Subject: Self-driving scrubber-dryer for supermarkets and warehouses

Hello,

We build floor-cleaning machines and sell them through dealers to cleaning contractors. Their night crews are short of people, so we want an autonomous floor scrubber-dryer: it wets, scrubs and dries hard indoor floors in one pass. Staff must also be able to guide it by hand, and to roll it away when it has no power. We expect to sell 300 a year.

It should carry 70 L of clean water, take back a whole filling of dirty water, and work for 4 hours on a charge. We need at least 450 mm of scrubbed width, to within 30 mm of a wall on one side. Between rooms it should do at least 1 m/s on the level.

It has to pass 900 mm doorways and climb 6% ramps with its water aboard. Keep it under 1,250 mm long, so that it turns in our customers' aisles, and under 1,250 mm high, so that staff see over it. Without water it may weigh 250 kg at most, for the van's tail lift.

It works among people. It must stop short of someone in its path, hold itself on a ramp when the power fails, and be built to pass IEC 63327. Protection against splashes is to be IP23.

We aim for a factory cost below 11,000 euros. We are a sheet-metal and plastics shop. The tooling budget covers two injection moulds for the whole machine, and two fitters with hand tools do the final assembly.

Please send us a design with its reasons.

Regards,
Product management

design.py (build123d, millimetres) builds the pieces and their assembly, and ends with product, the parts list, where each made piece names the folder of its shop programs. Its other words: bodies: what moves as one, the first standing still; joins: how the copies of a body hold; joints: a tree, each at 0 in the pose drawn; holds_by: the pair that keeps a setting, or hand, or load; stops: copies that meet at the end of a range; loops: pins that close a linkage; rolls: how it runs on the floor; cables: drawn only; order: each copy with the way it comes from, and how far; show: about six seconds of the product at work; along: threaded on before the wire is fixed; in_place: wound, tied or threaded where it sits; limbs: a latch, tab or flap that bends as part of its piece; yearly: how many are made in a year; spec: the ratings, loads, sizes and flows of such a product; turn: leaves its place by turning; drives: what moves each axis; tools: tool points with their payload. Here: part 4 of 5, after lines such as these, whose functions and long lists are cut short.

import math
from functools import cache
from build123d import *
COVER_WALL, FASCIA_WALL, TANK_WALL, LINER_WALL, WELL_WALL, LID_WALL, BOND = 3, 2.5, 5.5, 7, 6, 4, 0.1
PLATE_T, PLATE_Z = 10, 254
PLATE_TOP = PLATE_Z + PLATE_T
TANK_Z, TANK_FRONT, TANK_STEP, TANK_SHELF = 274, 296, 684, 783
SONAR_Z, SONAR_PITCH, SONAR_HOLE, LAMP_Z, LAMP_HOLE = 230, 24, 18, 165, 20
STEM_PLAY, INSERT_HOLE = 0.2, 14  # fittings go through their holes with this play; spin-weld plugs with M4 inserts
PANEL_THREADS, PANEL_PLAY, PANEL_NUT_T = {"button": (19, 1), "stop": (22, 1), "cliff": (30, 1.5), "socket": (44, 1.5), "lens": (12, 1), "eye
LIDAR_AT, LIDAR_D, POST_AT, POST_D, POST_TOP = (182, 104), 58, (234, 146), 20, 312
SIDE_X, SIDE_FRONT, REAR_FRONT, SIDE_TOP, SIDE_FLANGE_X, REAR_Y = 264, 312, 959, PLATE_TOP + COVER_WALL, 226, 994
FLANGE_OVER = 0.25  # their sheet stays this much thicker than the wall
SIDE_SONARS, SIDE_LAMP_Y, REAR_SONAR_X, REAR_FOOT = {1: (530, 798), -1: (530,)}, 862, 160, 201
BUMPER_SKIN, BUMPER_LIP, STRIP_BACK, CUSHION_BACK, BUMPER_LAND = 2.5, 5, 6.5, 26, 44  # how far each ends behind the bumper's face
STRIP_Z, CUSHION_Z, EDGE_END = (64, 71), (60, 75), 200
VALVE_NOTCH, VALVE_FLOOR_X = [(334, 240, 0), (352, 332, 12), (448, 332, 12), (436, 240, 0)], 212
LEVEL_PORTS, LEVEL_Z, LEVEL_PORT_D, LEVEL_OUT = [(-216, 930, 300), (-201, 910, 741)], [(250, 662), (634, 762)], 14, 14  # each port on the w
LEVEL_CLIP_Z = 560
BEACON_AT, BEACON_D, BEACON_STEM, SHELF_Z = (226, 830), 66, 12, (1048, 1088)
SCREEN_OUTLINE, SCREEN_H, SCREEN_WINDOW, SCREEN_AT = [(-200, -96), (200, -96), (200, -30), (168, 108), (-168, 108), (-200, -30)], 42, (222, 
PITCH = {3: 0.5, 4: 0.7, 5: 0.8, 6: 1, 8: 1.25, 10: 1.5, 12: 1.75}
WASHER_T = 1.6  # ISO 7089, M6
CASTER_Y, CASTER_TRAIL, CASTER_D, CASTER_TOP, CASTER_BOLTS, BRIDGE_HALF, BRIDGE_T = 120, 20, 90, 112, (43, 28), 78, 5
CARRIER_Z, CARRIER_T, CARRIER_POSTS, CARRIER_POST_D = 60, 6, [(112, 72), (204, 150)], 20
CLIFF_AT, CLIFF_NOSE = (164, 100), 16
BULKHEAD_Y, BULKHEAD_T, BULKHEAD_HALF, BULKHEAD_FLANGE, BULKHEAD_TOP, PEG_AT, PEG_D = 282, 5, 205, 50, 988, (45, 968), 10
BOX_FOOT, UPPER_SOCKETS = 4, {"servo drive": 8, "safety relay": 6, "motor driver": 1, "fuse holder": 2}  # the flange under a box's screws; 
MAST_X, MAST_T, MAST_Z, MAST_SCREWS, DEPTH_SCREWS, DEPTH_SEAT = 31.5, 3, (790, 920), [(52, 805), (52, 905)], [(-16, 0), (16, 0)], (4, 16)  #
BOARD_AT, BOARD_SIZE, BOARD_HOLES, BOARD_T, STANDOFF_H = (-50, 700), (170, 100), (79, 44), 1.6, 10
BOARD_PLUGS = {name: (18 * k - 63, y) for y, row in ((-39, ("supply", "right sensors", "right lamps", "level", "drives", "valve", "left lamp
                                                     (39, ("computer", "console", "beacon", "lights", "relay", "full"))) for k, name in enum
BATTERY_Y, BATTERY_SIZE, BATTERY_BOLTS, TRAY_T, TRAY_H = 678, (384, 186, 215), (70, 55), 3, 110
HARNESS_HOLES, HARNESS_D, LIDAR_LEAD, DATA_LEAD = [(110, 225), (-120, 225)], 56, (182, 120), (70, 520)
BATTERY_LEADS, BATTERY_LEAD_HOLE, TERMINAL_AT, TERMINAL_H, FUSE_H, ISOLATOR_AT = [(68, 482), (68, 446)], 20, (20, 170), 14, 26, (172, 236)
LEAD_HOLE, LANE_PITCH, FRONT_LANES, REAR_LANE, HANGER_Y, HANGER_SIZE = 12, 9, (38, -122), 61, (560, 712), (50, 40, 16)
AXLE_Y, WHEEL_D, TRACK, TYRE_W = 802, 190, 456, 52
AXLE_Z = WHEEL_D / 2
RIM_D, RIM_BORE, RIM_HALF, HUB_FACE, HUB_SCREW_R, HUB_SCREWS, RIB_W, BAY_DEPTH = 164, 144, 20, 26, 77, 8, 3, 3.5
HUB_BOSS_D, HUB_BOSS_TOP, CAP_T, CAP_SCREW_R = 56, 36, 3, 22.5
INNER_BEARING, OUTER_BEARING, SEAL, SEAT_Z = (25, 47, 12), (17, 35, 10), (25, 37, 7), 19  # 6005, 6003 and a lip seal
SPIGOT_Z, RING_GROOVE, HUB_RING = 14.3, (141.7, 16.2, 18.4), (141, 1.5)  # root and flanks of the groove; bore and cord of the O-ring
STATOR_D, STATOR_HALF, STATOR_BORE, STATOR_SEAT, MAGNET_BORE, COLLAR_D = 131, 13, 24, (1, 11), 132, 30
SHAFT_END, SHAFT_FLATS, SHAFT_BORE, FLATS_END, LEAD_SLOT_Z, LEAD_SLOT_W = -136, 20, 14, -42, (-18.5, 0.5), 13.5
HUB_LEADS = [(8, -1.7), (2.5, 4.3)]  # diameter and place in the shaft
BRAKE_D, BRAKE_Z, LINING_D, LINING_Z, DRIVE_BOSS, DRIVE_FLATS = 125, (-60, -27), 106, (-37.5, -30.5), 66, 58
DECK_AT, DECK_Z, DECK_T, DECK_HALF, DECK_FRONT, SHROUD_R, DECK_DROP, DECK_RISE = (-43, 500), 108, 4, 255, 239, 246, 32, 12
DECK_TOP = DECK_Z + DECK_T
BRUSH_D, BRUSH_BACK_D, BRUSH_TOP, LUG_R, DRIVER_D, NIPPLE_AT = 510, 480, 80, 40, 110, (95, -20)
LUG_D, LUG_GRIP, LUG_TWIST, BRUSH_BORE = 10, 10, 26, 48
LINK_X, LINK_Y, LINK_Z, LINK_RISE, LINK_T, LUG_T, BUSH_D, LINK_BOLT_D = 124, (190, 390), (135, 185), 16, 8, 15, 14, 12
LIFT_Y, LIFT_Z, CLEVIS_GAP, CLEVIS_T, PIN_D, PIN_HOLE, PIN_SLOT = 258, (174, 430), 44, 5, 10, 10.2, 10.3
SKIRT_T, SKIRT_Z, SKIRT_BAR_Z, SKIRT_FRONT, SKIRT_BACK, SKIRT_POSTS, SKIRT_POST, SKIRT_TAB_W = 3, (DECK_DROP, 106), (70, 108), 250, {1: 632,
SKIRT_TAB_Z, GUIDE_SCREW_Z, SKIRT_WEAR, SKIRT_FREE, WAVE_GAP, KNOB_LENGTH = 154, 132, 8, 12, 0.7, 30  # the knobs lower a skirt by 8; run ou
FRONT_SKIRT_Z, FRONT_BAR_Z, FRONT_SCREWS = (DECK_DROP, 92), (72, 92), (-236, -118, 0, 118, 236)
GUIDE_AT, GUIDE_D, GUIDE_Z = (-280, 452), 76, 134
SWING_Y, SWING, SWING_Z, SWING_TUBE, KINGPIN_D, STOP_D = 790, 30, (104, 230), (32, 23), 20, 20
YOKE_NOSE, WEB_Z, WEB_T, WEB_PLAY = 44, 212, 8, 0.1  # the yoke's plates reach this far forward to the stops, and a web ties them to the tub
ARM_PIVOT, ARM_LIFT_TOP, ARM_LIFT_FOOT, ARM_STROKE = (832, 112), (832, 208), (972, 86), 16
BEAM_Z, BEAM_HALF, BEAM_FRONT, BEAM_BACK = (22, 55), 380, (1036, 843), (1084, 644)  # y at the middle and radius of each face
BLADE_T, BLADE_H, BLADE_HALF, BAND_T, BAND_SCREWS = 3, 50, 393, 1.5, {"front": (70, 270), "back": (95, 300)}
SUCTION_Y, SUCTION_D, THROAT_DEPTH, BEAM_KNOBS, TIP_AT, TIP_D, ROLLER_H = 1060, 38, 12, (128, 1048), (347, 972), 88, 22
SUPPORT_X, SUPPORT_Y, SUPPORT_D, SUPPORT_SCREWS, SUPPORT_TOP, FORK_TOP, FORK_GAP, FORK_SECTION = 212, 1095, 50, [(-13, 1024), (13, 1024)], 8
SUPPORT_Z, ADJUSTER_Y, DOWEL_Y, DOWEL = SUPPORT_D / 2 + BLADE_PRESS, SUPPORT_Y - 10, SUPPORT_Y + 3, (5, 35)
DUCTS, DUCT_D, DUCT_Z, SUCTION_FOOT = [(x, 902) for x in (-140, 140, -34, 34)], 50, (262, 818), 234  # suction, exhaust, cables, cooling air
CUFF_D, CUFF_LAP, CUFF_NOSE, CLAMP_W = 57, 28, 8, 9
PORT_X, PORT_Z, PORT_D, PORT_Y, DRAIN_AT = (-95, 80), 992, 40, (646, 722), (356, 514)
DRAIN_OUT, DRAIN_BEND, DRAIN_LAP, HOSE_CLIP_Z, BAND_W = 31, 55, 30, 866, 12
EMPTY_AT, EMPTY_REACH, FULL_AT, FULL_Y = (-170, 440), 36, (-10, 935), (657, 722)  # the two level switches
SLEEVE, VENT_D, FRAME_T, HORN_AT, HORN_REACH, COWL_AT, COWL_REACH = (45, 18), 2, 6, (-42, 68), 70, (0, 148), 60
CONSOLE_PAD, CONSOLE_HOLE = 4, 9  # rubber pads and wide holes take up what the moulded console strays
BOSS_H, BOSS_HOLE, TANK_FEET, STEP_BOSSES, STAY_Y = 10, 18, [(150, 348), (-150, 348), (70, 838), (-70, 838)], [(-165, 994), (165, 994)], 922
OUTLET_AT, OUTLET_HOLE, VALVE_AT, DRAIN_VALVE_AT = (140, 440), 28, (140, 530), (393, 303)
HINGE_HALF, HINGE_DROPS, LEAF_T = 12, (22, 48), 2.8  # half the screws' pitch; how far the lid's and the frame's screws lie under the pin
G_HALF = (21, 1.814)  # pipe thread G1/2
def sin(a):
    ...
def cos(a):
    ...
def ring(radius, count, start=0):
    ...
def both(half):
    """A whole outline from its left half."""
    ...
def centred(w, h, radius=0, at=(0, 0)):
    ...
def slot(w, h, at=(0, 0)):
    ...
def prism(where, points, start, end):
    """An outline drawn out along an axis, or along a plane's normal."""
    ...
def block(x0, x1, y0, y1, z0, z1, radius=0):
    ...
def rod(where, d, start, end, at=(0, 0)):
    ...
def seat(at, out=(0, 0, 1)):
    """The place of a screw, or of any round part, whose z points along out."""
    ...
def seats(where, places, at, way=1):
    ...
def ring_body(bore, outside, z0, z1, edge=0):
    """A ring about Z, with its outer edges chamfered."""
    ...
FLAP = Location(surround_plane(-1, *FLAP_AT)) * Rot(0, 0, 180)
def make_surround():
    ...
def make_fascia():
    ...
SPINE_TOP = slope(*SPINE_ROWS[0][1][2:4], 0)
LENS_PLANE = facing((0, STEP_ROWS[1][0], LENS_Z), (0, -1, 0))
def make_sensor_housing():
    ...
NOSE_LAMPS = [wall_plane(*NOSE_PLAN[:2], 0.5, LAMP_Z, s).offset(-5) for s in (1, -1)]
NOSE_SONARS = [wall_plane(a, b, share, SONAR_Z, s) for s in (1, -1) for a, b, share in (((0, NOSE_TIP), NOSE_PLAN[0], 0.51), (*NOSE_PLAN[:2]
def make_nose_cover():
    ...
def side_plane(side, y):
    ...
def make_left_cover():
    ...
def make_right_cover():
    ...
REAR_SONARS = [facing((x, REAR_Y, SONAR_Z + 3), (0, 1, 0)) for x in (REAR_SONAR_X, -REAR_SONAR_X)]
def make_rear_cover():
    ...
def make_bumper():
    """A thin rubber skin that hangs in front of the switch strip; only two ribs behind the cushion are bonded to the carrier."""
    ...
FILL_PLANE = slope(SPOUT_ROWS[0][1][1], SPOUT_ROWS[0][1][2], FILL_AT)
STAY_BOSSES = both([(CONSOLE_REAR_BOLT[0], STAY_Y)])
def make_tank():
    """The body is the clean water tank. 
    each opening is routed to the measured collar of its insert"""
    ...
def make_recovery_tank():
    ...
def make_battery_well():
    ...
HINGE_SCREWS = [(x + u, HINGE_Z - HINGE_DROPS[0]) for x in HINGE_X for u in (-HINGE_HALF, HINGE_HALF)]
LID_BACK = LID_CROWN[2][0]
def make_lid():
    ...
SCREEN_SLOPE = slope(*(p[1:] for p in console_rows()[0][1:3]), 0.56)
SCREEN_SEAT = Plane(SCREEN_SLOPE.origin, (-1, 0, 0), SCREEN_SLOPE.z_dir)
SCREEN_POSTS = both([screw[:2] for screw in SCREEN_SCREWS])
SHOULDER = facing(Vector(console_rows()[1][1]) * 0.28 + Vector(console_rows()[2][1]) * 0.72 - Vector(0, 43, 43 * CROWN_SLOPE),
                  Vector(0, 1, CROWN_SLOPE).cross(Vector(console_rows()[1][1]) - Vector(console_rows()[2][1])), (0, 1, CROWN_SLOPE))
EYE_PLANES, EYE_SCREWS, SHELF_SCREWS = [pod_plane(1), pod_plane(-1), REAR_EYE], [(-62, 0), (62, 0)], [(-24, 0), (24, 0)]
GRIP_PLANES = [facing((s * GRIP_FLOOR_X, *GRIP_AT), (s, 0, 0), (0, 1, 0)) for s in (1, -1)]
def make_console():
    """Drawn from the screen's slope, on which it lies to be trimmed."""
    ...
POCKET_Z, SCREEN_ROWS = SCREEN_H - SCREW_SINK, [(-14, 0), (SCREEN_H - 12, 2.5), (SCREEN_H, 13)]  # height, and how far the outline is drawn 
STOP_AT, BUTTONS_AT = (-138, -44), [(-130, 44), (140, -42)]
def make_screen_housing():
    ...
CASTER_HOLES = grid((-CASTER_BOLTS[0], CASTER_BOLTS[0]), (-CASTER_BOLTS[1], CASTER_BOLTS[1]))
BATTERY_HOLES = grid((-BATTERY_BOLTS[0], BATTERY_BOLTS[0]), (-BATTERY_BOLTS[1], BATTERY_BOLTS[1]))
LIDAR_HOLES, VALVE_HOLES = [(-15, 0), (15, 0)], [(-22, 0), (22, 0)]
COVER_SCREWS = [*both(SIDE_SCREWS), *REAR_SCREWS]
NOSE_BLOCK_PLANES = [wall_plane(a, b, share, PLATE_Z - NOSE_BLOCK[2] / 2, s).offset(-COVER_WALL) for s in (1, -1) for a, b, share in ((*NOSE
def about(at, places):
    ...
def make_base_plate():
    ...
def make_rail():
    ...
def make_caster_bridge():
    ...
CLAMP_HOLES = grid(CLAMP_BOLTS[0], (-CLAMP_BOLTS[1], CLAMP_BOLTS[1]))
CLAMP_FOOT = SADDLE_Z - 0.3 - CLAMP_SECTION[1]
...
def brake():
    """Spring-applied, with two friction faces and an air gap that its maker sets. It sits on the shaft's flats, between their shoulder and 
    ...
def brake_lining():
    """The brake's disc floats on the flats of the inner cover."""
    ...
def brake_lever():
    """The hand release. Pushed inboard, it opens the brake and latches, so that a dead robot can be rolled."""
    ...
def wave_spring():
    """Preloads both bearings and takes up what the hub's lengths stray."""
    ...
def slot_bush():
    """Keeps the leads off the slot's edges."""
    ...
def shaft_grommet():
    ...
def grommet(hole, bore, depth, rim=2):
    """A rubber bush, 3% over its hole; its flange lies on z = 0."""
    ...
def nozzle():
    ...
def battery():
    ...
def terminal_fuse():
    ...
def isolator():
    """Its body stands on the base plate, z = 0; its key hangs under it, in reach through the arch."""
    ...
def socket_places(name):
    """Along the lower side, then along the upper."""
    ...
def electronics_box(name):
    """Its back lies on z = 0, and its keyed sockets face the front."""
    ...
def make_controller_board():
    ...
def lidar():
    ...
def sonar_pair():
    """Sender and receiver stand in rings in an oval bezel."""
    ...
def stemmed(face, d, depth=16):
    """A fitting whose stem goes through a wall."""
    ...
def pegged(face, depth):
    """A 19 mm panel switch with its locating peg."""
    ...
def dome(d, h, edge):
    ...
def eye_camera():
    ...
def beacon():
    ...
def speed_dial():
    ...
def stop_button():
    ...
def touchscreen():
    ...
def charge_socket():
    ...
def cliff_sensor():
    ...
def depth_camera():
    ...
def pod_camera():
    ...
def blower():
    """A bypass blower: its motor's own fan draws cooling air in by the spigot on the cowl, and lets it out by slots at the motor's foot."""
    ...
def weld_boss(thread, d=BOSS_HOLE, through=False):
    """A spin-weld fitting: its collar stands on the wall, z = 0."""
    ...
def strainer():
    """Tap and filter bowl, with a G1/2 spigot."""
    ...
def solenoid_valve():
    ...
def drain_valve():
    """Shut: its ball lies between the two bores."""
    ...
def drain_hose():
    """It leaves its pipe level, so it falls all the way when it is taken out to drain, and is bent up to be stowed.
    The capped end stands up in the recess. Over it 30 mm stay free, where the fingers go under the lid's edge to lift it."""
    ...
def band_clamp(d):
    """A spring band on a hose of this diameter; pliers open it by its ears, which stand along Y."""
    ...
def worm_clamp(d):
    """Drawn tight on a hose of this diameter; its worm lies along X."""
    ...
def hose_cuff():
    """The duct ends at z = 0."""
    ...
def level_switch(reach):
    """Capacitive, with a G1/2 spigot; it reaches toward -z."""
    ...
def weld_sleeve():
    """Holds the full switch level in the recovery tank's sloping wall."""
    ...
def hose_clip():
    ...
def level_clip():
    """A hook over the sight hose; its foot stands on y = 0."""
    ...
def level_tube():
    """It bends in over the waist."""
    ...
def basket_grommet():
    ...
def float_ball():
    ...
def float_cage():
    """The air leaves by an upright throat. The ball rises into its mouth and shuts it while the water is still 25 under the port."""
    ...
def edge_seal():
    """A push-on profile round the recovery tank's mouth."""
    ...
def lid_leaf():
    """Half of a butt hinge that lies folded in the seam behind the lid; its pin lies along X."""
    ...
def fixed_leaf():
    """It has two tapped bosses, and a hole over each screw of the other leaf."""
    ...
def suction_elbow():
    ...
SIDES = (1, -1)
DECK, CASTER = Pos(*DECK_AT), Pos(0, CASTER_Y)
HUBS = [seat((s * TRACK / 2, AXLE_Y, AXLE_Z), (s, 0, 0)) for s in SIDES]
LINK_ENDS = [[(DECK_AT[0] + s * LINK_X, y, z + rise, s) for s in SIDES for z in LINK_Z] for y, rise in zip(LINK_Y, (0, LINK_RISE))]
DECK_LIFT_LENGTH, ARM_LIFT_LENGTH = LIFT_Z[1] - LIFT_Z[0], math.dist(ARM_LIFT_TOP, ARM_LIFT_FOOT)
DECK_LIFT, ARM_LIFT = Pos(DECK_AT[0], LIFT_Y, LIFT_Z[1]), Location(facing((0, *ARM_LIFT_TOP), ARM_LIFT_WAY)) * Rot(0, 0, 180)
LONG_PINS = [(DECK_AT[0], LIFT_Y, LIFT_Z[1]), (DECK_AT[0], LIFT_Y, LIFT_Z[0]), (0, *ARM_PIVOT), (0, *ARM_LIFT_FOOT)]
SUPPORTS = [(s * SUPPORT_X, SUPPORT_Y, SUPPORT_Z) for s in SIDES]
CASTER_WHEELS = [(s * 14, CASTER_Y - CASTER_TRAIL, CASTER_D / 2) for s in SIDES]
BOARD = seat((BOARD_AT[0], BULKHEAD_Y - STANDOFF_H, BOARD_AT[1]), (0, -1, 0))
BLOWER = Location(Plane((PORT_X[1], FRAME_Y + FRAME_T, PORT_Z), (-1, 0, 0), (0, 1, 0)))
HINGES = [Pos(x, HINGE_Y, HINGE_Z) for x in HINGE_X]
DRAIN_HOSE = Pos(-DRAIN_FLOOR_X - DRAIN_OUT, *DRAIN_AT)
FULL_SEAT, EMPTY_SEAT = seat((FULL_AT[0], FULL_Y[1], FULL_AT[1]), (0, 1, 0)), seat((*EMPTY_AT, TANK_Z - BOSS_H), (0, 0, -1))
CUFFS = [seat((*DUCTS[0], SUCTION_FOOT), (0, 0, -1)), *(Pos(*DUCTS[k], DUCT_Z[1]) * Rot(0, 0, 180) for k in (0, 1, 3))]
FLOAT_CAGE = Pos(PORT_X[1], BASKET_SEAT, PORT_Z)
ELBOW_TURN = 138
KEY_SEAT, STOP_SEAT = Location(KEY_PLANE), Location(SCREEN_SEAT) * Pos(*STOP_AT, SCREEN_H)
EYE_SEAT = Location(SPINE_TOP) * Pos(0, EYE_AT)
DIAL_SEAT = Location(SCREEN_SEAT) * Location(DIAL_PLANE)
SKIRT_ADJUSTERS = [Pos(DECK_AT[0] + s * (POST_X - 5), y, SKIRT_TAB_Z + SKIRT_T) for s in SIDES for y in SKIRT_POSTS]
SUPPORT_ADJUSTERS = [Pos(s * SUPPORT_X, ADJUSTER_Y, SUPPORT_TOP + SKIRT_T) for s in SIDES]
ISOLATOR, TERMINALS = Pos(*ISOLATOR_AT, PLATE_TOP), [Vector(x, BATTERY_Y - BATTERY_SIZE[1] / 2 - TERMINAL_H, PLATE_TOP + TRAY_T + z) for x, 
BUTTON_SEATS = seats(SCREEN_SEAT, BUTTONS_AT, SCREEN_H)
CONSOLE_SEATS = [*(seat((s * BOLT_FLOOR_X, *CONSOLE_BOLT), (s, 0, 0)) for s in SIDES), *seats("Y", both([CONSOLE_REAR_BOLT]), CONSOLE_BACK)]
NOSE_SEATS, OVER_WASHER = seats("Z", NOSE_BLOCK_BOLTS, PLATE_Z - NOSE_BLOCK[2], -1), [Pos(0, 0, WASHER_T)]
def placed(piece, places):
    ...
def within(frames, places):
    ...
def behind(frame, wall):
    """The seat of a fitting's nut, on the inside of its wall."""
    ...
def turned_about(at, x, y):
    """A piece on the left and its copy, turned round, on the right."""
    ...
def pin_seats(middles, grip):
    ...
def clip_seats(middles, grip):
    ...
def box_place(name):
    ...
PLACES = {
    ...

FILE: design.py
    "Inner cover screw": within(HUBS, seats("Z", HUB_HOLES, -HUB_FACE, -1)),
    "Outer cover screw": within(HUBS, seats("Z", HUB_HOLES, HUB_FACE)),
    "Hub cap screw": within(HUBS, seats("Z", CAP_HOLES, CAP_Z + CAP_T)),
    "Axle clamp": turned_about((0, 0), 0, AXLE_Y),
    "Clamp bolt": seats("Z", about((0, AXLE_Y), both(CLAMP_HOLES)), CLAMP_FOOT, -1),
    "Caster wheel": [seat(at, (1, 0, 0)) for at in CASTER_WHEELS],
    "Caster bolt": within([CASTER], seats("Z", CASTER_HOLES, CASTER_TOP - 4, -1)),
    "Caster nut": within([CASTER], seats("Z", CASTER_HOLES, CASTER_TOP + BRIDGE_T)),
    "Battery bolt": seats("Z", about((0, BATTERY_Y), BATTERY_HOLES), PLATE_Z, -1),
    "Box screw": seats("Y", BOX_SCREWS, BULKHEAD_Y - BOX_FOOT, -1),
    "Bracket screw": seats("Y", MAST_SCREWS, BULKHEAD_Y - MAST_T, -1),
    "Depth screw": within(DEPTH_PLANES, seats("Z", DEPTH_SCREWS, -DEPTH_SEAT[1] - MAST_T, -1)),
    "Standoff": within([BOARD], seats("Z", BOARD_SCREWS, -STANDOFF_H)),
    "Board screw": within([BOARD], seats("Z", BOARD_SCREWS, BOARD_T)),
    "Lidar": [Pos(x, y, PLATE_TOP) for x, y in both([LIDAR_AT])],
    "Lidar screw": seats("Z", [p for at in both([LIDAR_AT]) for p in about(at, LIDAR_HOLES)], PLATE_Z, -1),
    "Nose block": [Location(p) for p in NOSE_BLOCK_PLANES],
    "Washer": NOSE_SEATS,
    "Console washer": CONSOLE_SEATS,
    "Console pad": [behind(at, LID_WALL) for at in CONSOLE_SEATS],
    "Nose screw": within(NOSE_SEATS, OVER_WASHER),
    "Sonar pair": [Location(p) for p in [*NOSE_SONARS, *(side_plane(s, y).offset(FLANGE_OVER - BOND) for s in SIDES for y in SIDE_SONARS[s])]],
    "Rear sonar": [Location(p.offset(FLANGE_OVER - BOND)) for p in REAR_SONARS],
    "Corner lamp": [Location(p) for p in [*NOSE_LAMPS, *(side_plane(s, SIDE_LAMP_Y).offset(FLANGE_OVER - BOND) for s in SIDES)]],
    "Cover insert": seats("Z", COVER_SCREWS, SIDE_TOP + FLANGE_OVER),
    "Cover screw": seats("Z", COVER_SCREWS, PLATE_Z, -1),
    "Cliff sensor": [Pos(x, y, CARRIER_Z) for x, y in both([CLIFF_AT])],
    "Cliff nut": seats("Z", both([CLIFF_AT]), CARRIER_Z, -1),
    "Carrier screw": seats("Z", both(CARRIER_POSTS), CARRIER_Z, -1),
    "Slot post": [Pos(*p) for p in both([POST_AT])],
    "Post screw": seats("Z", both([POST_AT]), PLATE_Z, -1),
    "Foot insert": seats("Z", both([POST_AT]), POST_TOP, -1),
    "Depth camera": [Location(p) for p in DEPTH_PLANES],
    "Eye nut": [behind(EYE_SEAT, FASCIA_WALL)],
    "Lens nut": [behind(LENS_PLANE, FASCIA_WALL)],
    "Level lens": [Location(p) for p in LIGHT_PLANES[1:]],
    "Level lamp": [Location(p) for p in LIGHT_PLANES[1:]],
    "Socket nut": [behind(FLAP, COVER_WALL)],
    "Duct": [Pos(*p) for p in DUCTS[1:]],
    "Hose cuff": CUFFS,
    "Cuff clamp": within(CUFFS, [Pos(0, 0, -CLAMP_W - 6)]),
    "Port pipe": [seat((x, 0, PORT_Z), (0, 1, 0)) for x in PORT_X],
    "Tank boss": [*seats("Z", TANK_FEET, TANK_Z, -1), *seats("Y", STEP_BOSSES, TANK_STEP), *seats("Z", STAY_BOSSES, TANK_SHELF)],
    "Tank port": [seat((*OUTLET_AT, TANK_Z), (0, 0, -1)), seat((-VALVE_FLOOR_X, *DRAIN_VALVE_AT), (-1, 0, 0)), seat((*EMPTY_AT, TANK_Z), (0, 0, -1))],
    "Level grommet": [seat(at, (0, 1, 0)) for at in LEVEL_PORTS],
    "Pipe sleeve": [seat((PORT_X[1], BASKET_SEAT, PORT_Z), (0, -1, 0)), BLOWER],
    "Tank bolt": seats("Z", TANK_FEET, PLATE_Z, -1),
    "Valve screw": seats("Z", about(VALVE_AT, VALVE_HOLES), PLATE_Z - 2, -1),
    "Blower screw": within([BLOWER], seats("Z", BLOWER_HOLES, -FRAME_T, -1)),
    "Frame bolt": seats("Y", STEP_BOSSES, FRAME_Y + FRAME_T),
    "Console stay": [Pos(x, 0) for x, _ in STAY_BOSSES],
    "Stay bolt": seats("Z", STAY_BOSSES, TANK_SHELF + BOSS_H + FRAME_T),
    "Console screw": within(CONSOLE_SEATS, OVER_WASHER),
    "Insert": [*within(EYE_PLANES, seats("Z", EYE_SCREWS, 0)), *seats(SCREEN_SEAT, SCREEN_POSTS, 0), *seats("Y", HINGE_SCREWS, LID_BACK)],
    "Pod camera": [Location(p) for p in EYE_PLANES],
    "Camera screw": within(EYE_PLANES, seats("Z", EYE_SCREWS, 2)),
    "Grip switch": [Location(p) for p in GRIP_PLANES],
    "Shelf screw": seats(SHOULDER, SHELF_SCREWS, -LID_WALL, -1),
    "Screen post": seats(SCREEN_SEAT, SCREEN_POSTS, 0),
    "Screen screw": seats(SCREEN_SEAT, SCREEN_POSTS, POCKET_Z),
    "Dial nut": [behind(DIAL_SEAT, COVER_WALL)],
    "Stop nut": [behind(STOP_SEAT, COVER_WALL)],
    "Button": BUTTON_SEATS,
    "Switch nut": [*(behind(p, LID_WALL - 0.04) for p in (*GRIP_PLANES, KEY_SEAT)), *(behind(p, COVER_WALL) for p in BUTTON_SEATS)],
    "Fixed leaf": HINGES,
    "Lid leaf": HINGES,
    "Hinge screw": seats("Y", HINGE_SCREWS, LID_BACK + LEAF_T),
    "Hinge bolt": seats("Y", HINGE_BOLTS, FRAME_Y + FRAME_T),
    "Deck lug": turned_about(DECK_AT, LINK_X, LINK_Y[1]),
    "Lift ear": [Pos(DECK_AT[0] + x, 0) for x in CLEVIS_X],
    "Skirt post": [p for y in SKIRT_POSTS for p in turned_about(DECK_AT, POST_X, y)],
    "Motor bolt": within([DECK], seats("Z", MOTOR_HOLES, DECK_Z, -1)),
    "End washer": [seat((*DECK_AT, BRUSH_TOP), (0, 0, -1)), seat((0, SWING_Y, SWING_Z[0] - 2.3), (0, 0, -1))],
    "End screw": [seat((*DECK_AT, BRUSH_TOP - 2), (0, 0, -1)), seat((0, SWING_Y, SWING_Z[0] - 4.3), (0, 0, -1))],
    "Brush lug": within([DECK], seats("Z", ring(LUG_R, 3), BRUSH_TOP, -1)),
    "Skirt screw": [p for s in SIDES for p in within([DECK], seats("X", skirt_screws(s), s * (DECK_HALF + 1 + 3 * SKIRT_T), s))],
    "Skirt nut": [p for s in SIDES for p in within([DECK], seats("X", skirt_screws(s), s * (DECK_HALF + 1), -s))],
    "Guide screw": [seat((DECK_AT[0] + s * (DECK_HALF + 1), y, GUIDE_SCREW_Z), (s, 0, 0)) for s in SIDES for y in SKIRT_POSTS],
    "Skirt knob": within(SKIRT_ADJUSTERS, [Pos(0, 0, WAVE_GAP)]),
    "Knob washer": [*SKIRT_ADJUSTERS, *SUPPORT_ADJUSTERS],
    "Knob nut": [behind(at, SKIRT_T) for at in (*SKIRT_ADJUSTERS, *SUPPORT_ADJUSTERS)],

    "Front skirt screw": within([DECK], seats("Y", [(x, sum(FRONT_BAR_Z) / 2) for x in FRONT_SCREWS], DECK_NOSE - 2 * SKIRT_T, -1)),
    "Roller bolt": [Pos(*GUIDE_AT, GUIDE_Z), *seats("Z", both([TIP_AT]), BEAM_Z[1])],
    "Deck link": [Location(Plane((x + s, y, z), (0, cos(LINK_SLANT), sin(LINK_SLANT)), (s, 0, 0))) for x, y, z, s in LINK_ENDS[0]],
    "Link bush": [seat((x + s, y, z), (s, 0, 0)) for end in LINK_ENDS for x, y, z, s in end],
    "Link bolt": [seat((x, y, z), (s, 0, 0)) for end in LINK_ENDS for x, y, z, s in end],
    "Long pin": pin_seats(LONG_PINS, LONG_GRIP),
    "Pin clip": [*clip_seats(LONG_PINS, LONG_GRIP), *clip_seats([(0, *ARM_LIFT_TOP)], YOKE_GRIP), *clip_seats(SUPPORTS, FORK_GRIP)],
    "Yoke plate": [Pos(x, 0) for x in (SWING_TUBE[0] / 2, -SWING_TUBE[0] / 2 - CLEVIS_T)],
    "Swing bush": [seat((0, SWING_Y, z), (0, 0, way)) for z, way in zip(SWING_Z, SIDES)],
    "Arm plate": [Pos(x, 0) for x in CLEVIS_X],
    "Yoke pin": pin_seats([(0, *ARM_LIFT_TOP)], YOKE_GRIP),
    "Band screw": [Location(p) for face in BAND_SCREWS for p in band_planes(face, BLADE_T + BAND_T)],
    "Beam knob": seats("Z", both([BEAM_KNOBS]), CARRIER_TOP),
    "Tip roller": seats("Z", both([TIP_AT]), BEAM_Z[1]),
    "Support bracket": [Pos(s * SUPPORT_X, 0) for s in SIDES],
    "Support screw": seats("Z", SUPPORT_HOLES, BEAM_Z[1] + SKIRT_T),
    "Support dowel": [Pos(s * SUPPORT_X, DOWEL_Y, FORK_ROOF) for s in SIDES],
    "Support fork": [Pos(s * SUPPORT_X, 0) for s in SIDES],
    "Support knob": within(SUPPORT_ADJUSTERS, [Pos(0, 0, WAVE_GAP)]),
    "Support wheel": [seat(at, (1, 0, 0)) for at in SUPPORTS],
    "Wheel pin": pin_seats(SUPPORTS, FORK_GRIP),
}

if __name__ == "__main__":
    assembly = Compound(children=[
        make_base_plate(),  # Base plate-1
        *placed(make_rail(), PLACES["Rail"]),  # Rail
        CASTER * make_caster_bridge(),  # Caster bridge-1
        *placed(make_hub_leg(), PLACES["Hub leg"]),  # Hub leg
        *placed(make_hub_saddle(), PLACES["Hub saddle"]),  # Hub saddle
        *placed(make_carrier_post(), PLACES["Carrier post"]),  # Carrier post
        *placed(make_swing_stop(), PLACES["Swing stop"]),  # Swing stop
        Pos(0, SWING_Y) * make_kingpin(),  # Kingpin-1
        *placed(make_link_hanger(), PLACES["Link hanger"]),  # Link hanger
        *placed(make_lift_stand(), PLACES["Lift stand"]),  # Lift stand
        *placed(make_cable_hanger(), PLACES["Cable hanger"]),  # Cable hanger
        *placed(grommet(HARNESS_D, HARNESS_D - 5, PLATE_T, 4), PLACES["Harness grommet"]),  # Harness grommet
        *placed(grommet(LEAD_HOLE, 7, PLATE_T - 1), PLACES["Lead grommet"]),  # Lead grommet
        *placed(grommet(BATTERY_LEAD_HOLE, 11, PLATE_T + 2, 3), PLACES["Battery grommet"]),  # Battery grommet
        ISOLATOR * isolator(),  # Isolator-1
        *placed(panel_nut("stop"), PLACES["Isolator nut"]),  # Isolator nut
        *placed(make_hub_shaft(), PLACES["Hub shaft"]),  # Hub shaft
        *placed(stator(), PLACES["Stator"]),  # Stator
        *placed(rotor_ring(), PLACES["Rotor ring"]),  # Rotor ring
        *placed(brake(), PLACES["Brake"]),  # Brake
        *placed(brake_lining(), PLACES["Brake lining"]),  # Brake lining
        *placed(brake_lever(), PLACES["Brake lever"]),  # Brake lever
        *placed(ring_body(STATOR_BORE + 0.05, 60, STATOR_SEAT[1], 15, 1), PLACES["Encoder"]),  # Encoder
        *placed(ring_body(40, 58, 16, SEAT_Z), PLACES["Encoder ring"]),  # Encoder ring
        *placed(bearing_rings(*INNER_BEARING)[0], PLACES["Inner bearing cone"]),  # Inner bearing cone
        *placed(bearing_rings(*INNER_BEARING)[1], PLACES["Inner bearing race"]),  # Inner bearing race
        *placed(bearing_rings(*OUTER_BEARING)[0], PLACES["Outer bearing cone"]),  # Outer bearing cone
        *placed(bearing_rings(*OUTER_BEARING)[1], PLACES["Outer bearing race"]),  # Outer bearing race
        *placed(wave_spring(), PLACES["Wave spring"]),  # Wave spring
        *placed(ring_body(SEAL[0], SEAL[1], INNER_SEAT_FOOT - SEAL[2], INNER_SEAT_FOOT - 0.5, 0.5), PLACES["Lip seal"]),  # Lip seal
        *placed(make_rim(), PLACES["Rim"]),  # Rim
        *placed(make_tyre(), PLACES["Tyre"]),  # Tyre
        *placed(make_inner_cover(), PLACES["Inner cover"]),  # Inner cover
        *placed(make_outer_cover(), PLACES["Outer cover"]),  # Outer cover
        *placed(make_hub_cap(), PLACES["Hub cap"]),  # Hub cap
        *placed(make_cap_gasket(), PLACES["Cap gasket"]),  # Cap gasket
        *placed(Solid.make_torus(sum(HUB_RING) / 2, HUB_RING[1] / 2), PLACES["Hub ring"]),  # Hub ring
        *placed(shaft_grommet(), PLACES["Shaft grommet"]),  # Shaft grommet
        *placed(slot_bush(), PLACES["Slot bush"]),  # Slot bush
        *placed(button_screw(4, 14), PLACES["Inner cover screw"]),  # Inner cover screw
        *placed(button_screw(4, 14), PLACES["Outer cover screw"]),  # Outer cover screw
        *placed(button_screw(4, 10), PLACES["Hub cap screw"]),  # Hub cap screw
        *placed(make_axle_clamp(), PLACES["Axle clamp"]),  # Axle clamp
        *placed(cap_screw(8, 40), PLACES["Clamp bolt"]),  # Clamp bolt
        CASTER * caster_plate(),  # Caster plate-1
        CASTER * caster_fork(),  # Caster fork-1
        *placed(caster_wheel(), PLACES["Caster wheel"]),  # Caster wheel
        *placed(cap_screw(8, 20), PLACES["Caster bolt"]),  # Caster bolt
        *placed(lock_nut(8), PLACES["Caster nut"]),  # Caster nut
        Pos(0, BATTERY_Y, PLATE_TOP) * make_battery_tray(),  # Battery tray-1
        Pos(0, BATTERY_Y, PLATE_TOP + TRAY_T) * battery(),  # Battery-1
        *placed(terminal_fuse(), PLACES["Terminal fuse"]),  # Terminal fuse
        *placed(cap_screw(8, 25), PLACES["Battery bolt"]),  # Battery bolt
        make_bulkhead(),  # Bulkhead-1
        box_place("servo drive") * electronics_box("servo drive"),  # Servo drive-1
        box_place("motor driver") * electronics_box("motor driver"),  # Motor driver-1
        box_place("converter") * electronics_box("converter"),  # Converter-1
        box_place("contactor") * electronics_box("contactor"),  # Contactor-1
        box_place("fuse holder") * electronics_box("fuse holder"),  # Fuse holder-1
        box_place("safety relay") * electronics_box("safety relay"),  # Safety relay-1
        box_place("computer") * electronics_box("computer"),  # Computer-1
        box_place("router") * electronics_box("router"),  # Router-1
        *placed(button_screw(4, 10), PLACES["Box screw"]),  # Box screw
        *placed(hex_standoff(), PLACES["Standoff"]),  # Standoff
        BOARD * make_controller_board(),  # Controller board-1
        *placed(button_screw(3, 6), PLACES["Board screw"]),  # Board screw
        *placed(lidar(), PLACES["Lidar"]),  # Lidar
        *placed(cap_screw(4, 16), PLACES["Lidar screw"]),  # Lidar screw
        make_nose_cover(),  # Nose cover-1
        *placed(make_nose_block(), PLACES["Nose block"]),  # Nose block
        *placed(ring_body(6.4, 12, 0, WASHER_T), PLACES["Washer"]),  # Washer
        *placed(cap_screw(6, 25), PLACES["Nose screw"]),  # Nose screw
        *placed(sonar_pair(), PLACES["Sonar pair"]),  # Sonar pair
        *placed(stemmed(dome(40, 14, 3), SONAR_HOLE - STEM_PLAY), PLACES["Rear sonar"]),  # Rear sonar
        *placed(stemmed(prism("Z", slot(42, 22), 0.1, 4), LAMP_HOLE - STEM_PLAY), PLACES["Corner lamp"]),  # Corner lamp
        make_left_cover(),  # Left cover-1
        make_right_cover(),  # Right cover-1
        make_rear_cover(),  # Rear cover-1
        *placed(cover_insert(), PLACES["Cover insert"]),  # Cover insert
        *placed(button_screw(4, 16), PLACES["Cover screw"]),  # Cover screw
        make_bumper_carrier(),  # Bumper carrier-1
        edge_layer(STRIP_BACK, CUSHION_BACK - BOND, CUSHION_Z),  # Bumper cushion-1
        edge_layer(BUMPER_SKIN, STRIP_BACK, STRIP_Z),  # Switch strip-1
        make_bumper(),  # Bumper-1
        *placed(cliff_sensor(), PLACES["Cliff sensor"]),  # Cliff sensor
        *placed(panel_nut("cliff"), PLACES["Cliff nut"]),  # Cliff nut
        *placed(button_screw(8, 20), PLACES["Carrier screw"]),  # Carrier screw
        *placed(make_slot_post(), PLACES["Slot post"]),  # Slot post
        *placed(cap_screw(6, 70), PLACES["Post screw"]),  # Post screw
        make_surround(),  # Surround-1
        make_left_foot_block(),  # Left foot block-1
        make_right_foot_block(),  # Right foot block-1
        *placed(ring_body(6, 7, -12, 0), PLACES["Foot insert"]),  # Foot insert
        make_peg_block(),  # Peg block-1
        make_fascia(),  # Fascia-1
        make_sensor_housing(),  # Sensor housing-1
        Location(SPINE_TOP) * make_turret(),  # Turret-1
        EYE_SEAT * eye_camera(),  # Eye camera-1
        *placed(panel_nut("eye"), PLACES["Eye nut"]),  # Eye nut
        make_camera_bracket(),  # Camera bracket-1
        *placed(button_screw(4, 10), PLACES["Bracket screw"]),  # Bracket screw
        *placed(button_screw(3, 8), PLACES["Depth screw"]),  # Depth screw
        *placed(depth_camera(), PLACES["Depth camera"]),  # Depth camera
        Location(LENS_PLANE) * stemmed(dome(18, 1.5, 1), PANEL_THREADS["lens"][0]),  # Front camera-1
        *placed(panel_nut("lens"), PLACES["Lens nut"]),  # Lens nut
        Location(LIGHT_PLANES[0]) * make_upright_lens(),  # Upright lens-1
        *placed(make_level_lens(), PLACES["Level lens"]),  # Level lens
        Location(LIGHT_PLANES[0]) * block(-108, 108, -4, 4, -7.5, -5.1),  # Upright lamp-1
        *placed(block(-38, 38, -4, 4, -7.5, -5.1), PLACES["Level lamp"]),  # Level lamp
        FLAP * charge_socket(),  # Charge socket-1
        *placed(panel_nut("socket"), PLACES["Socket nut"]),  # Socket nut
        FLAP * make_charge_flap(),  # Charge flap-1
        make_tank(),  # Tank-1
        make_recovery_tank(),  # Recovery tank-1
        make_battery_well(),  # Battery well-1
        *placed(make_duct(), PLACES["Duct"]),  # Duct
        Pos(*DUCTS[0]) * make_suction_duct(),  # Suction duct-1
        *placed(hose_cuff(), PLACES["Hose cuff"]),  # Hose cuff
        *placed(worm_clamp(CUFF_D), PLACES["Cuff clamp"]),  # Cuff clamp
        FULL_SEAT * weld_sleeve(),  # Switch sleeve-1
        FULL_SEAT * level_switch(FULL_Y[1] - FULL_Y[0] + 20),  # Full switch-1
        EMPTY_SEAT * level_switch(EMPTY_REACH),  # Empty switch-1
        *placed(make_port_pipe(), PLACES["Port pipe"]),  # Port pipe
        seat((0, *DRAIN_AT), (-1, 0, 0)) * make_drain_pipe(),  # Drain pipe-1
        *placed(weld_boss(8), PLACES["Tank boss"]),  # Tank boss
        *placed(weld_boss(G_HALF[0], OUTLET_HOLE, True), PLACES["Tank port"]),  # Tank port
        seat((-VALVE_FLOOR_X - BOSS_H, *DRAIN_VALVE_AT), (-1, 0, 0)) * drain_valve(),  # Drain valve-1
        level_tube(),  # Level tube-1
        Pos(*LEVEL_PORTS[0][:2], LEVEL_CLIP_Z) * level_clip(),  # Level clip-1
        *placed(grommet(LEVEL_PORT_D, 9.6, 7, 1), PLACES["Level grommet"]),  # Level grommet
        DRAIN_HOSE * drain_hose(),  # Drain hose-1
        DRAIN_HOSE * seat((DRAIN_BEND + (DRAIN_LAP - BAND_W) / 2, 0, 0), (1, 0, 0)) * band_clamp(42),  # Hose clamp-1
        DRAIN_HOSE * Pos(0, 0, HOSE_CLIP_Z - DRAIN_AT[1]) * hose_clip(),  # Hose clip-1
        Location(FILL_PLANE) * make_fill_cap(),  # Fill cap-1
        Pos(PORT_X[0], 0) * make_basket(),  # Basket-1
        seat((PORT_X[0], BASKET_SEAT, PORT_Z), (0, -1, 0)) * basket_grommet(),  # Basket grommet-1
        FLOAT_CAGE * float_cage(),  # Float cage-1
        FLOAT_CAGE * float_ball(),  # Float-1
        *placed(ring_body(PORT_D - 1.2, SLEEVE[0] + 0.4, 0, SLEEVE[1]), PLACES["Pipe sleeve"]),  # Pipe sleeve
        edge_seal(),  # Edge seal-1
        *placed(cap_screw(8, 25), PLACES["Tank bolt"]),  # Tank bolt
        Pos(*OUTLET_AT, PLATE_TOP) * strainer(),  # Strainer-1
        Pos(*VALVE_AT, PLATE_Z) * solenoid_valve(),  # Solenoid valve-1
        *placed(button_screw(4, 8), PLACES["Valve screw"]),  # Valve screw
        make_console_frame(),  # Console frame-1
        BLOWER * blower(),  # Blower-1
        *placed(button_screw(5, 14), PLACES["Blower screw"]),  # Blower screw
        *placed(cap_screw(8, 20), PLACES["Frame bolt"]),  # Frame bolt
        *placed(make_console_stay(), PLACES["Console stay"]),  # Console stay
        *placed(button_screw(8, 20), PLACES["Stay bolt"]),  # Stay bolt
        Location(SCREEN_SLOPE) * make_console(),  # Console-1
        *placed(ring_body(6.6, 20, 0, CONSOLE_PAD), PLACES["Console pad"]),  # Console pad
        *placed(ring_body(6.4, 18, 0, WASHER_T), PLACES["Console washer"]),  # Console washer
        *placed(button_screw(6, 16), PLACES["Console screw"]),  # Console screw
        *placed(unit([rod("Z", INSERT_HOLE, -12, 0)], [rod("Z", 4, -10, 0)]), PLACES["Insert"]),  # Insert
        *placed(pod_camera(), PLACES["Pod camera"]),  # Pod camera
        *placed(button_screw(4, 8), PLACES["Camera screw"]),  # Camera screw
        *placed(pegged(prism("Z", centred(34, 62, 10), 0, 14), 16), PLACES["Grip switch"]),  # Grip switch
        KEY_SEAT * pegged(dome(30, 4, 2), 24),  # Power switch-1
        make_beacon_shelf(),  # Beacon shelf-1
        *placed(tapping_screw(13), PLACES["Shelf screw"]),  # Shelf screw
        Pos(*BEACON_AT, SHELF_Z[1]) * beacon(),  # Beacon-1
        Location(SCREEN_SEAT) * make_screen_housing(),  # Screen housing-1
        *placed(make_screen_post(), PLACES["Screen post"]),  # Screen post
        *placed(cap_screw(4, 45), PLACES["Screen screw"]),  # Screen screw
        Location(SCREEN_SEAT) * touchscreen(),  # Touchscreen-1
        STOP_SEAT * stop_button(),  # Stop button-1
        DIAL_SEAT * speed_dial(),  # Speed dial-1
        *placed(panel_nut("lens"), PLACES["Dial nut"]),  # Dial nut
        *placed(panel_nut("stop"), PLACES["Stop nut"]),  # Stop nut
        *placed(stemmed(dome(22, 2.5, 1), PANEL_THREADS["button"][0], 24), PLACES["Button"]),  # Button
        *placed(panel_nut("button"), PLACES["Switch nut"]),  # Switch nut
        make_lid(),  # Lid-1
        *placed(fixed_leaf(), PLACES["Fixed leaf"]),  # Fixed leaf
        *placed(lid_leaf(), PLACES["Lid leaf"]),  # Lid leaf
        *placed(countersunk_screw(10), PLACES["Hinge screw"]),  # Hinge screw
        *placed(button_screw(5, 14), PLACES["Hinge bolt"]),  # Hinge bolt
        DECK * make_deck_plate(),  # Deck plate-1
        DECK * make_shroud(),  # Shroud-1
        *placed(make_deck_lug(), PLACES["Deck lug"]),  # Deck lug
        *placed(make_lift_ear(), PLACES["Lift ear"]),  # Lift ear
        *placed(make_skirt_post(), PLACES["Skirt post"]),  # Skirt post
        Pos(*GUIDE_AT) * make_guide_post(),  # Guide post-1
        DECK * brush_motor(),  # Brush motor-1
        DECK * brush_shaft(),  # Brush shaft-1
        *placed(cap_screw(8, 16), PLACES["Motor bolt"]),  # Motor bolt
        DECK * make_brush_hub(),  # Brush hub-1
        DECK * make_brush_coupling(),  # Brush coupling-1
        DECK * make_brush_driver(),  # Brush driver-1
        *placed(ring_body(8.4, 30, 0, 2), PLACES["End washer"]),  # End washer
        *placed(cap_screw(8, 16), PLACES["End screw"]),  # End screw
        DECK * brush(),  # Brush-1
        *placed(shoulder_screw(LUG_D, LUG_GRIP, 8, 13), PLACES["Brush lug"]),  # Brush lug
        DECK * Pos(*NIPPLE_AT, DECK_TOP) * nozzle(),  # Nozzle-1
        DECK * make_left_skirt_carrier(),  # Left skirt carrier-1
        DECK * make_left_skirt(),  # Left skirt-1
        DECK * make_left_skirt_bar(),  # Left skirt bar-1
        DECK * make_right_skirt_carrier(),  # Right skirt carrier-1
        DECK * make_right_skirt(),  # Right skirt-1
        DECK * make_right_skirt_bar(),  # Right skirt bar-1
        *placed(button_screw(5, 16), PLACES["Skirt screw"]),  # Skirt screw
        *placed(lock_nut(5), PLACES["Skirt nut"]),  # Skirt nut
        *placed(guide_screw(), PLACES["Guide screw"]),  # Guide screw
        *placed(star_knob(KNOB_LENGTH), PLACES["Skirt knob"]),  # Skirt knob
        *placed(ring_body(6.4, 12, 0, 0.5), PLACES["Knob washer"]),  # Knob washer
        *placed(lock_nut(6), PLACES["Knob nut"]),  # Knob nut
        DECK * make_front_skirt(),  # Front skirt-1
        DECK * make_front_skirt_bar(),  # Front skirt bar-1
        *placed(button_screw(5, 12), PLACES["Front skirt screw"]),  # Front skirt screw
        Pos(*GUIDE_AT, GUIDE_Z) * make_guide_roller(),  # Guide roller-1
        *placed(shoulder_screw(10, 25, 8, 13), PLACES["Roller bolt"]),  # Roller bolt
        *placed(make_deck_link(), PLACES["Deck link"]),  # Deck link
        *placed(flanged_bush(LINK_BOLT_D, BUSH_D, LINK_T + 0.7, 20, 0.9), PLACES["Link bush"]),  # Link bush
        *placed(shoulder_screw(LINK_BOLT_D, 10, 10, 16), PLACES["Link bolt"]),  # Link bolt
        DECK_LIFT * actuator_case(DECK_LIFT_LENGTH, CLEVIS_GAP - 0.4, 38),  # Deck actuator-1
        DECK_LIFT * actuator_rod(DECK_LIFT_LENGTH, DECK_RISE),  # Deck actuator rod-1
        *placed(make_long_pin(), PLACES["Long pin"]),  # Long pin
        *placed(e_clip(), PLACES["Pin clip"]),  # Pin clip
        Pos(0, SWING_Y) * make_swing_tube(),  # Swing tube-1
        *placed(make_yoke_plate(), PLACES["Yoke plate"]),  # Yoke plate
        Pos(0, SWING_Y, WEB_Z) * make_yoke_web(),  # Yoke web-1
        *placed(flanged_bush(KINGPIN_D, SWING_TUBE[1], 20, 30, 1.9), PLACES["Swing bush"]),  # Swing bush
        *placed(make_arm_plate(), PLACES["Arm plate"]),  # Arm plate
        make_carrier_plate(),  # Carrier plate-1
        ARM_LIFT * actuator_case(ARM_LIFT_LENGTH, SWING_TUBE[0] - 0.4, 28),  # Squeegee actuator-1
        ARM_LIFT * actuator_rod(ARM_LIFT_LENGTH, ARM_STROKE),  # Squeegee actuator rod-1
        *placed(make_yoke_pin(), PLACES["Yoke pin"]),  # Yoke pin
        make_beam(),  # Beam-1
        make_front_blade(),  # Front blade-1
        make_rear_blade(),  # Rear blade-1
        make_front_band(),  # Front band-1
        make_rear_band(),  # Rear band-1
        *placed(button_screw(5, 12), PLACES["Band screw"]),  # Band screw
        *placed(star_knob(20), PLACES["Beam knob"]),  # Beam knob
        Pos(0, SUCTION_Y, BEAM_Z[1]) * Rot(0, 0, ELBOW_TURN) * suction_elbow(),  # Suction elbow-1
        *placed(make_tip_roller(), PLACES["Tip roller"]),  # Tip roller
        *placed(make_support_bracket(), PLACES["Support bracket"]),  # Support bracket
        *placed(button_screw(5, 12), PLACES["Support screw"]),  # Support screw
        *placed(ring_body(0, DOWEL[0], 0, DOWEL[1], 0.5), PLACES["Support dowel"]),  # Support dowel
        *placed(make_support_fork(), PLACES["Support fork"]),  # Support fork
        *placed(star_knob(KNOB_LENGTH), PLACES["Support knob"]),  # Support knob

        *placed(make_support_wheel(), PLACES["Support wheel"]),  # Support wheel
        *placed(make_wheel_pin(), PLACES["Wheel pin"]),  # Wheel pin
    ])


# ---------------------------------------------------------------- words of the product's description
STEEL, STAINLESS, PIN_STEEL, ALUMINIUM, SHEET_ALUMINIUM, ACETAL = "mild steel S235", "stainless steel 304", "stainless steel 303", "aluminium 6061-T6", "aluminium 5052-H32", "acetal (POM)"
BLACK, GREY, GREY_PAINT, GLOSS, RED = "#1e1f21 paint", "#7d8183 plastic", "#7d8183 paint", "#3b3a3a paint", "#e3261c rubber"
TYRE_RUBBER = "rubber NBR"
UP, DOWN, LEFT, RIGHT, FRONT, BACK = (0, 0, 1), (0, 0, -1), (1, 0, 0), (-1, 0, 0), (0, -1, 0), (0, 1, 0)
HANDS = ("left", "right")
BRAKE = "spring-applied brake 125 x 33, 24 V 20 W, 20 N m, IP54, with latching hand release"


def made(folder, material, finish):
    return {"folder": folder, "material": material, "finish": finish}


def bought(name, finish=None, grams=None, **more):
    return {"bought": name, **({"finish": finish} if finish else {}), **({"grams": grams} if grams else {}), **more}


def thread(male, d, pitch, z0, z1, at=(0, 0)):
    return {"male": male, "d": d, "pitch": pitch, "from": [*at, z0], "to": [*at, z1]}


def tapped(places, d, z0, z1):
    return [thread(False, d, PITCH[d], z0, z1, at) for at in places]


def panel_thread(male, kind, z0, z1):
    return [thread(male, *PANEL_THREADS[kind], z0, z1)]


def every(*pieces):
    return [f"{piece}-{k + 1}" for piece in pieces for k in range(len(PLACES.get(piece, [0])))]


def some(piece, *numbers):
    return [f"{piece}-{k}" for k in numbers]


def half(k, *pieces):
    """The copies of the left (0) or the right (1)."""
    return [name for piece in pieces for n, name in enumerate(every(piece)) if 2 * n // len(PLACES[piece]) == k]


def onto(host, how, names):
    return [[name, host, how] for name in names]


def paired(how, *pairs):
    return [[a, b, how] for first, second in pairs for a, b in zip(every(first), every(second))]


def put(names, way=None, travel=80):
    return {"put": names, **({"from": way, "travel": travel} if way else {})}


def driven(names, travel=40, sign=1):
    """One step for each way in which the copies' own axes point."""
    steps = {}
    for name in names:
        piece, k = name.rsplit("-", 1)
        steps.setdefault(tuple(round(sign * v, 5) + 0.0 for v in PLACES[piece][int(k) - 1].z_axis.direction), []).append(name)
    return [put(names, way, travel) for way, names in steps.items()]


def group(name, way, travel, *steps):
    return [{"group": name, "steps": list(steps)}, put([f"@{name}"], way, travel)]


def stretched(name):
    # an O-ring is stretched into its groove
    return {"put": [name], "in_place": "opened"}


def normal(plane, sign=1):
    return tuple(round(sign * v, 5) + 0.0 for v in plane.z_dir)


def hinge(name, on, moves, at, axis, **more):
    return {"name": name, "type": "hinge", "on": on, "moves": moves, "at": list(at), "axis": axis, **more}


def hub_steps(k):
    """Each bearing is pressed into its cover by its outer ring. The inner one then goes onto the shaft by its inner ring, before the seal; the outer one slides on."""
    out, back = (LEFT, RIGHT) if k == 0 else (RIGHT, LEFT)
    return group(f"{HANDS[k]} hub", DOWN, 120,
                 put(half(k, "Hub shaft")), put(half(k, "Slot bush"), (UP, DOWN)[k], 20), put(half(k, "Stator"), out), put(half(k, "Encoder"), out), put(half(k, "Wave spring"), out),
                 *group(f"{HANDS[k]} inner side", back, 140, put(half(k, "Inner cover")), put(half(k, "Inner bearing cone", "Inner bearing race"), out), stretched(f"Hub ring-{2 * k + 1}")),
                 put(half(k, "Lip seal"), back, 120),
                 *group(f"{HANDS[k]} rim", out, 90, put(half(k, "Rim")), put(half(k, "Rotor ring"), out), put(half(k, "Tyre"), out)),
                 put(half(k, "Inner cover screw"), back, 40),
                 *group(f"{HANDS[k]} outer side", out, 60, put(half(k, "Outer cover")), put(half(k, "Outer bearing cone", "Outer bearing race"), back), put(half(k, "Encoder ring"), back), stretched(f"Hub ring-{2 * k + 2}")),
                 put(half(k, "Outer cover screw"), out, 40), put(half(k, "Cap gasket"), out), put(half(k, "Hub cap"), out), put(half(k, "Hub cap screw"), out, 40),
                 put(half(k, "Brake", "Brake lining", "Brake lever"), back, 120), put(half(k, "Shaft grommet"), back, 20))


def cover_steps(k):
    hand, out = HANDS[k].capitalize(), (LEFT, RIGHT)[k]
    sonars = some("Sonar pair", 7, 8) if k == 0 else some("Sonar pair", 9)
    return group(f"{HANDS[k]} side cover", out, 80, put(every(f"{hand} cover")), put([*sonars, f"Corner lamp-{3 + k}"], out, 40), put(COVER_INSERTS[hand], UP, 20))


def adjuster_steps(knobs, *numbers):
    return [put(some("Knob washer", *numbers), UP, 20), put(knobs, UP, 40), put(some("Knob nut", *numbers), DOWN, 30)]


def skirt_steps(k):
    hand, out = HANDS[k].capitalize(), (LEFT, RIGHT)[k]
    steps = [put(every(f"{hand} skirt carrier")), put(every(f"{hand} skirt"), out), put(every(f"{hand} skirt bar"), out), put(half(k, "Skirt screw"), out, 30), *driven(half(k, "Skirt nut"), 20),
             *adjuster_steps(half(k, "Skirt knob"), 2 * k + 1, 2 * k + 2)]
    return [put(half(k, "Guide screw"), out, 30), {"group": f"{HANDS[k]} skirt set", "steps": steps}, {"put": [f"@{HANDS[k]} skirt set"], "path": [[0, 0, SKIRT_FREE], [80 * out[0], 0, 0]]}]


def link_steps(n):
    out, back = (LEFT, RIGHT) if n < 3 else (RIGHT, LEFT)
    return [{"group": f"link set {n}", "steps": [put(some("Deck link", n)), put(some("Link bush", n, n + 4), back, 20)]}, {"put": [f"@link set {n}"], "path": [[20 * out[0], 0, 0], [0, 0, -200]]},
            put(some("Link bolt", n), out, 40)]


def cuff_steps(k):
    way = DOWN if k == 1 else UP
    return group(f"cuff set {k}", way, 50, put(some("Hose cuff", k)), put(some("Cuff clamp", k), way, 30))


def pin_steps(pins, clips, travel=62):
    return [put(pins, LEFT, travel), *(put(some("Pin clip", k), CLIP_WAY, 20) for k in clips)]


CLIP_WAY = UP
HUB_TURNS = ("Rotor ring", "Brake lining", "Encoder ring", "Inner bearing race", "Outer bearing race", "Lip seal", "Rim", "Tyre", "Inner cover", "Outer cover", "Cap gasket", "Hub cap", "Inner cover screw", "Outer cover screw", "Hub cap screw", "Hub ring")
FRAME_WELDED = ("Rail", "Caster bridge", "Hub leg", "Carrier post", "Swing stop", "Kingpin", "Link hanger", "Lift stand", "Cable hanger", "Bulkhead")
DECK_WELDED = ("Shroud", "Deck lug", "Lift ear", "Skirt post", "Guide post")
CASTER_UNIT = ("Caster plate", "Caster fork", "Caster wheel")
SKIRTS = [f"{hand} skirt{part}" for hand in ("Left", "Right") for part in (" carrier", "", " bar")]
CONSOLE_INSERTS, LID_INSERTS = every("Insert")[:-len(HINGE_SCREWS)], every("Insert")[-len(HINGE_SCREWS):]
COVER_INSERTS = {"Left": every("Cover insert")[:4], "Right": every("Cover insert")[4:8], "Rear": every("Cover insert")[8:]}


# ---------------------------------------------------------------- ways of the cables and hoses
BAY_Y, BAY_Z, UNDER_Z, SIDE_LANE_X, RISER_TOP = 178, 400, 238, 235, 846


def lead(d, *route, finish="black rubber"):
    """A cable along straight runs, bent at three diameters. A body's name in the route holds for the points after it."""
    body, points = "frame", []
    for item in route:
        body = item if isinstance(item, str) else body
        points += [] if isinstance(item, str) else [(body, Vector(item))]
    legs = [b - a for (_, a), (_, b) in zip(points, points[1:])]
    room = [leg.length * (0.96 if k in (0, len(legs) - 1) else 0.49) for k, leg in enumerate(legs)]
    through = [(*points[0], legs[0])]
    for k, ((body, p), a, b) in enumerate(zip(points[1:], legs, legs[1:])):
        reach = min(max(3.3 * d * math.tan(math.radians(a.get_angle(b) / 2)), d), room[k], room[k + 1])
        through += [(body, p - a.normalized() * reach, a), (body, p + b.normalized() * reach, b)]
    return {"d": d, "finish": finish, "through": [[body, [round(v, 1) for v in p], [round(v, 3) for v in way.normalized()]] for body, p, way in [*through, (*points[-1], legs[-1])]]}


def on(frame, *points):
    return [((Location(frame) if isinstance(frame, Plane) else frame) * Pos(*p)).position for p in points]


def stem(frame, depth=16, run=14, at=(0, 0)):
    """Into the back of a fitting."""
    return on(frame, (*at, -depth - run), (*at, -depth))


def socket(box, k, lane=0):
    """Out of a box's socket, or a plug of the controller board, into the bay behind the fascia."""
    mouth, = on(BOARD, (*BOARD_PLUGS[k], BOARD_T)) if box == "board" else on(box_place(box), (*socket_places(box)[k], 22))
    return [mouth, Vector(mouth.X, BAY_Y - LANE_PITCH * lane, mouth.Z)]


def patch(d, a, b, lane, **more):
    return lead(d, *socket(*a, lane), *socket(*b, lane)[::-1], **more)


def drop(k, n, z=UNDER_Z):
    """Down through the left (0) or the right (1) hole of the base plate, in its n-th place."""
    x, y = (centre + 5.6 * math.sqrt(n) * turn(137.5 * n) for centre, turn in zip(HARNESS_HOLES[k], (cos, sin)))
    return [(x, y - 38, BAY_Z - 40), (x, y, PLATE_TOP + 26), (x, y, z)]


def aft(k, n, end):
    """Back under the base plate, through the hangers and round the brush motor."""
    side, out, z = SIDES[k], LANE_PITCH * (n % 3), UNDER_Z - LANE_PITCH * (n // 3)
    return [*drop(k, n, z), *((FRONT_LANES[k] + side * out, y, z) for y in (310, 590)), *((side * (REAR_LANE + out), y, z) for y in (680, end))]


def to_console(k, n, top=RISER_TOP):
    """Along a lane and up the middle duct."""
    x, y = about(DUCTS[2], ring(15, 8, -112))[(n + 1, 8 - n)[k] % 8]
    return [*aft(k, n, 872), (x, y, UNDER_Z + 4), (x, y, top)]


def hub_leads(k):
    """The motor's three 2.5 mm2 cores and the cable of encoder and Hall sensors lie side by side in the hollow shaft. The brake has a cable of its own."""
    def into(u, *rest):
        return on(HUBS[k], (u, -2, SHAFT_END - 28), (u, -2, -4), *((u, *p) for p in rest))

    (power_d, u), (encoder_d, v), side = *HUB_LEADS, SIDES[k]
    power, encoder = into(u, (46.5, -4)), into(v, (37, -4), (37, 13), (29.7, 13))
    coil = (side * (TRACK / 2 + BRAKE_Z[0] + 8), AXLE_Y - BRAKE_D / 2, AXLE_Z)
    return [lead(power_d, *socket("servo drive", 4 - 2 * k, 2), *aft(k, 3 + k * 3, power[0].Y), *power), lead(encoder_d, *socket("servo drive", 5 - 2 * k, 3), *aft(k, 4 + k * 3, encoder[0].Y), *encoder, finish="grey rubber"),
            lead(4, *socket("servo drive", 15 - 7 * k, 4), *aft(k, 6 + 2 * k, 722), (coil[0], 722, 200), (coil[0], 722, AXLE_Z), coil)]


def sensor_chain(k):
    """From the board to the first sonar, and on from one to the next."""
    side = SIDES[k]
    planes = [*NOSE_SONARS[3 * k:3 * k + 3], *(side_plane(side, y) for y in SIDE_SONARS[side])]
    ins, outs = ([stem(p, run=11, at=(way * SONAR_PITCH / 2 * (side if n < 3 else 1), 0)) for n, p in enumerate(planes)] for way in (-1, 1))
    detours = [[(side * 97, 100, SONAR_Z)], [], [(side * SIDE_LANE_X, 274, SONAR_Z - 5)], *[[]] * (len(planes) - 4), [(side * SIDE_LANE_X, 912, SONAR_Z)]]
    return [lead(3.5, *socket("board", f"{HANDS[k]} sensors", 4), *drop(k, 9, 200), (side * 95, 96, 200), (side * 88, 66, 220), *ins[0]),
            *(lead(3.5, *a[::-1], *way, *b) for a, way, b in zip(outs, detours, [*ins[1:], stem(REAR_SONARS[k], run=24)]))]


def guard_leads(k):
    """A lidar's data go to the computer; its safety outputs, and the cliff sensor's, to the safety relay."""
    (x, y), cliff = (SIDES[k] * LIDAR_LEAD[0], LIDAR_LEAD[1]), (SIDES[k] * CLIFF_AT[0], CLIFF_AT[1])
    return [lead(3.5, *socket("computer", 8 - 6 * k, 4), *drop(k, 13, 232), (SIDES[k] * 125, 150, 232), (x, y - 1.5, 232), (x, y - 1.5, PLATE_TOP)),
            lead(3, *socket("safety relay", 11 - k, 5), *drop(k, 14, 226), (SIDES[k] * 125, 150, 226), (x, y + 1.8, 226), (x, y + 1.8, PLATE_TOP), finish="yellow rubber"),
            lead(3, *socket("safety relay", 9 - k, 6), *drop(k, 15, 190), (*cliff, 130), (*cliff, CARRIER_Z + 30), finish="yellow rubber")]


def battery_lead(k, *end):
    """Over the brush motor, and down through a bush of its own. The plus lead crosses the deck's link near its pivot."""
    start, (x, y), lane, z = TERMINALS[k] - Vector(0, FUSE_H * (k == 0), 0), BATTERY_LEADS[k], 22 - 12 * k, 216 - 8 * k
    return lead(11, start, (start.X, y, start.Z), (x, y, start.Z), (x, y, 208), (lane, 400, 208), (lane, (262, 345)[k], z), *drop(k, 8, z)[:0:-1], *end, finish=("red rubber", "black rubber")[k])


def lamp_chain(k):
    side, front, rear = SIDES[k], NOSE_LAMPS[k], side_plane(SIDES[k], SIDE_LAMP_Y)
    return [lead(3.5, *socket("board", f"{HANDS[k]} lamps", 5), *drop(k, 10, 190), *stem(front, at=(-4, 0))),
            lead(3.5, *stem(front, at=(4, 0))[::-1], (side * SIDE_LANE_X, 136, SONAR_Z - 12), (side * SIDE_LANE_X, SIDE_LAMP_Y - 40, SONAR_Z - 12), *stem(rear, run=11))]


def through_screen(u, *rest):
    """From the console into the screen's housing."""
    return on(SCREEN_SEAT, (u, -30, -50), (u, -30, 10), *rest)


NOZZLE_AT, WATER_Z = about(DECK_AT, [NIPPLE_AT])[0], PLATE_TOP - 32
ELBOW_MOUTH, = on(Pos(0, SUCTION_Y, BEAM_Z[1]) * Rot(0, 0, ELBOW_TURN), (0, 46, 40))
HORN_MOUTH, COWL_MOUTH = on(BLOWER, (-HORN_REACH, *HORN_AT), (COWL_AT[0], -COWL_REACH, COWL_AT[1]))
CUFF_ENDS = [tuple(on(cuff, (0, 0, CUFF_NOSE))[0]) for cuff in CUFFS]
BUTTON_STEMS = [(x - math.copysign(9.5, x), y, SCREEN_H - 20) for x, y in BUTTONS_AT]
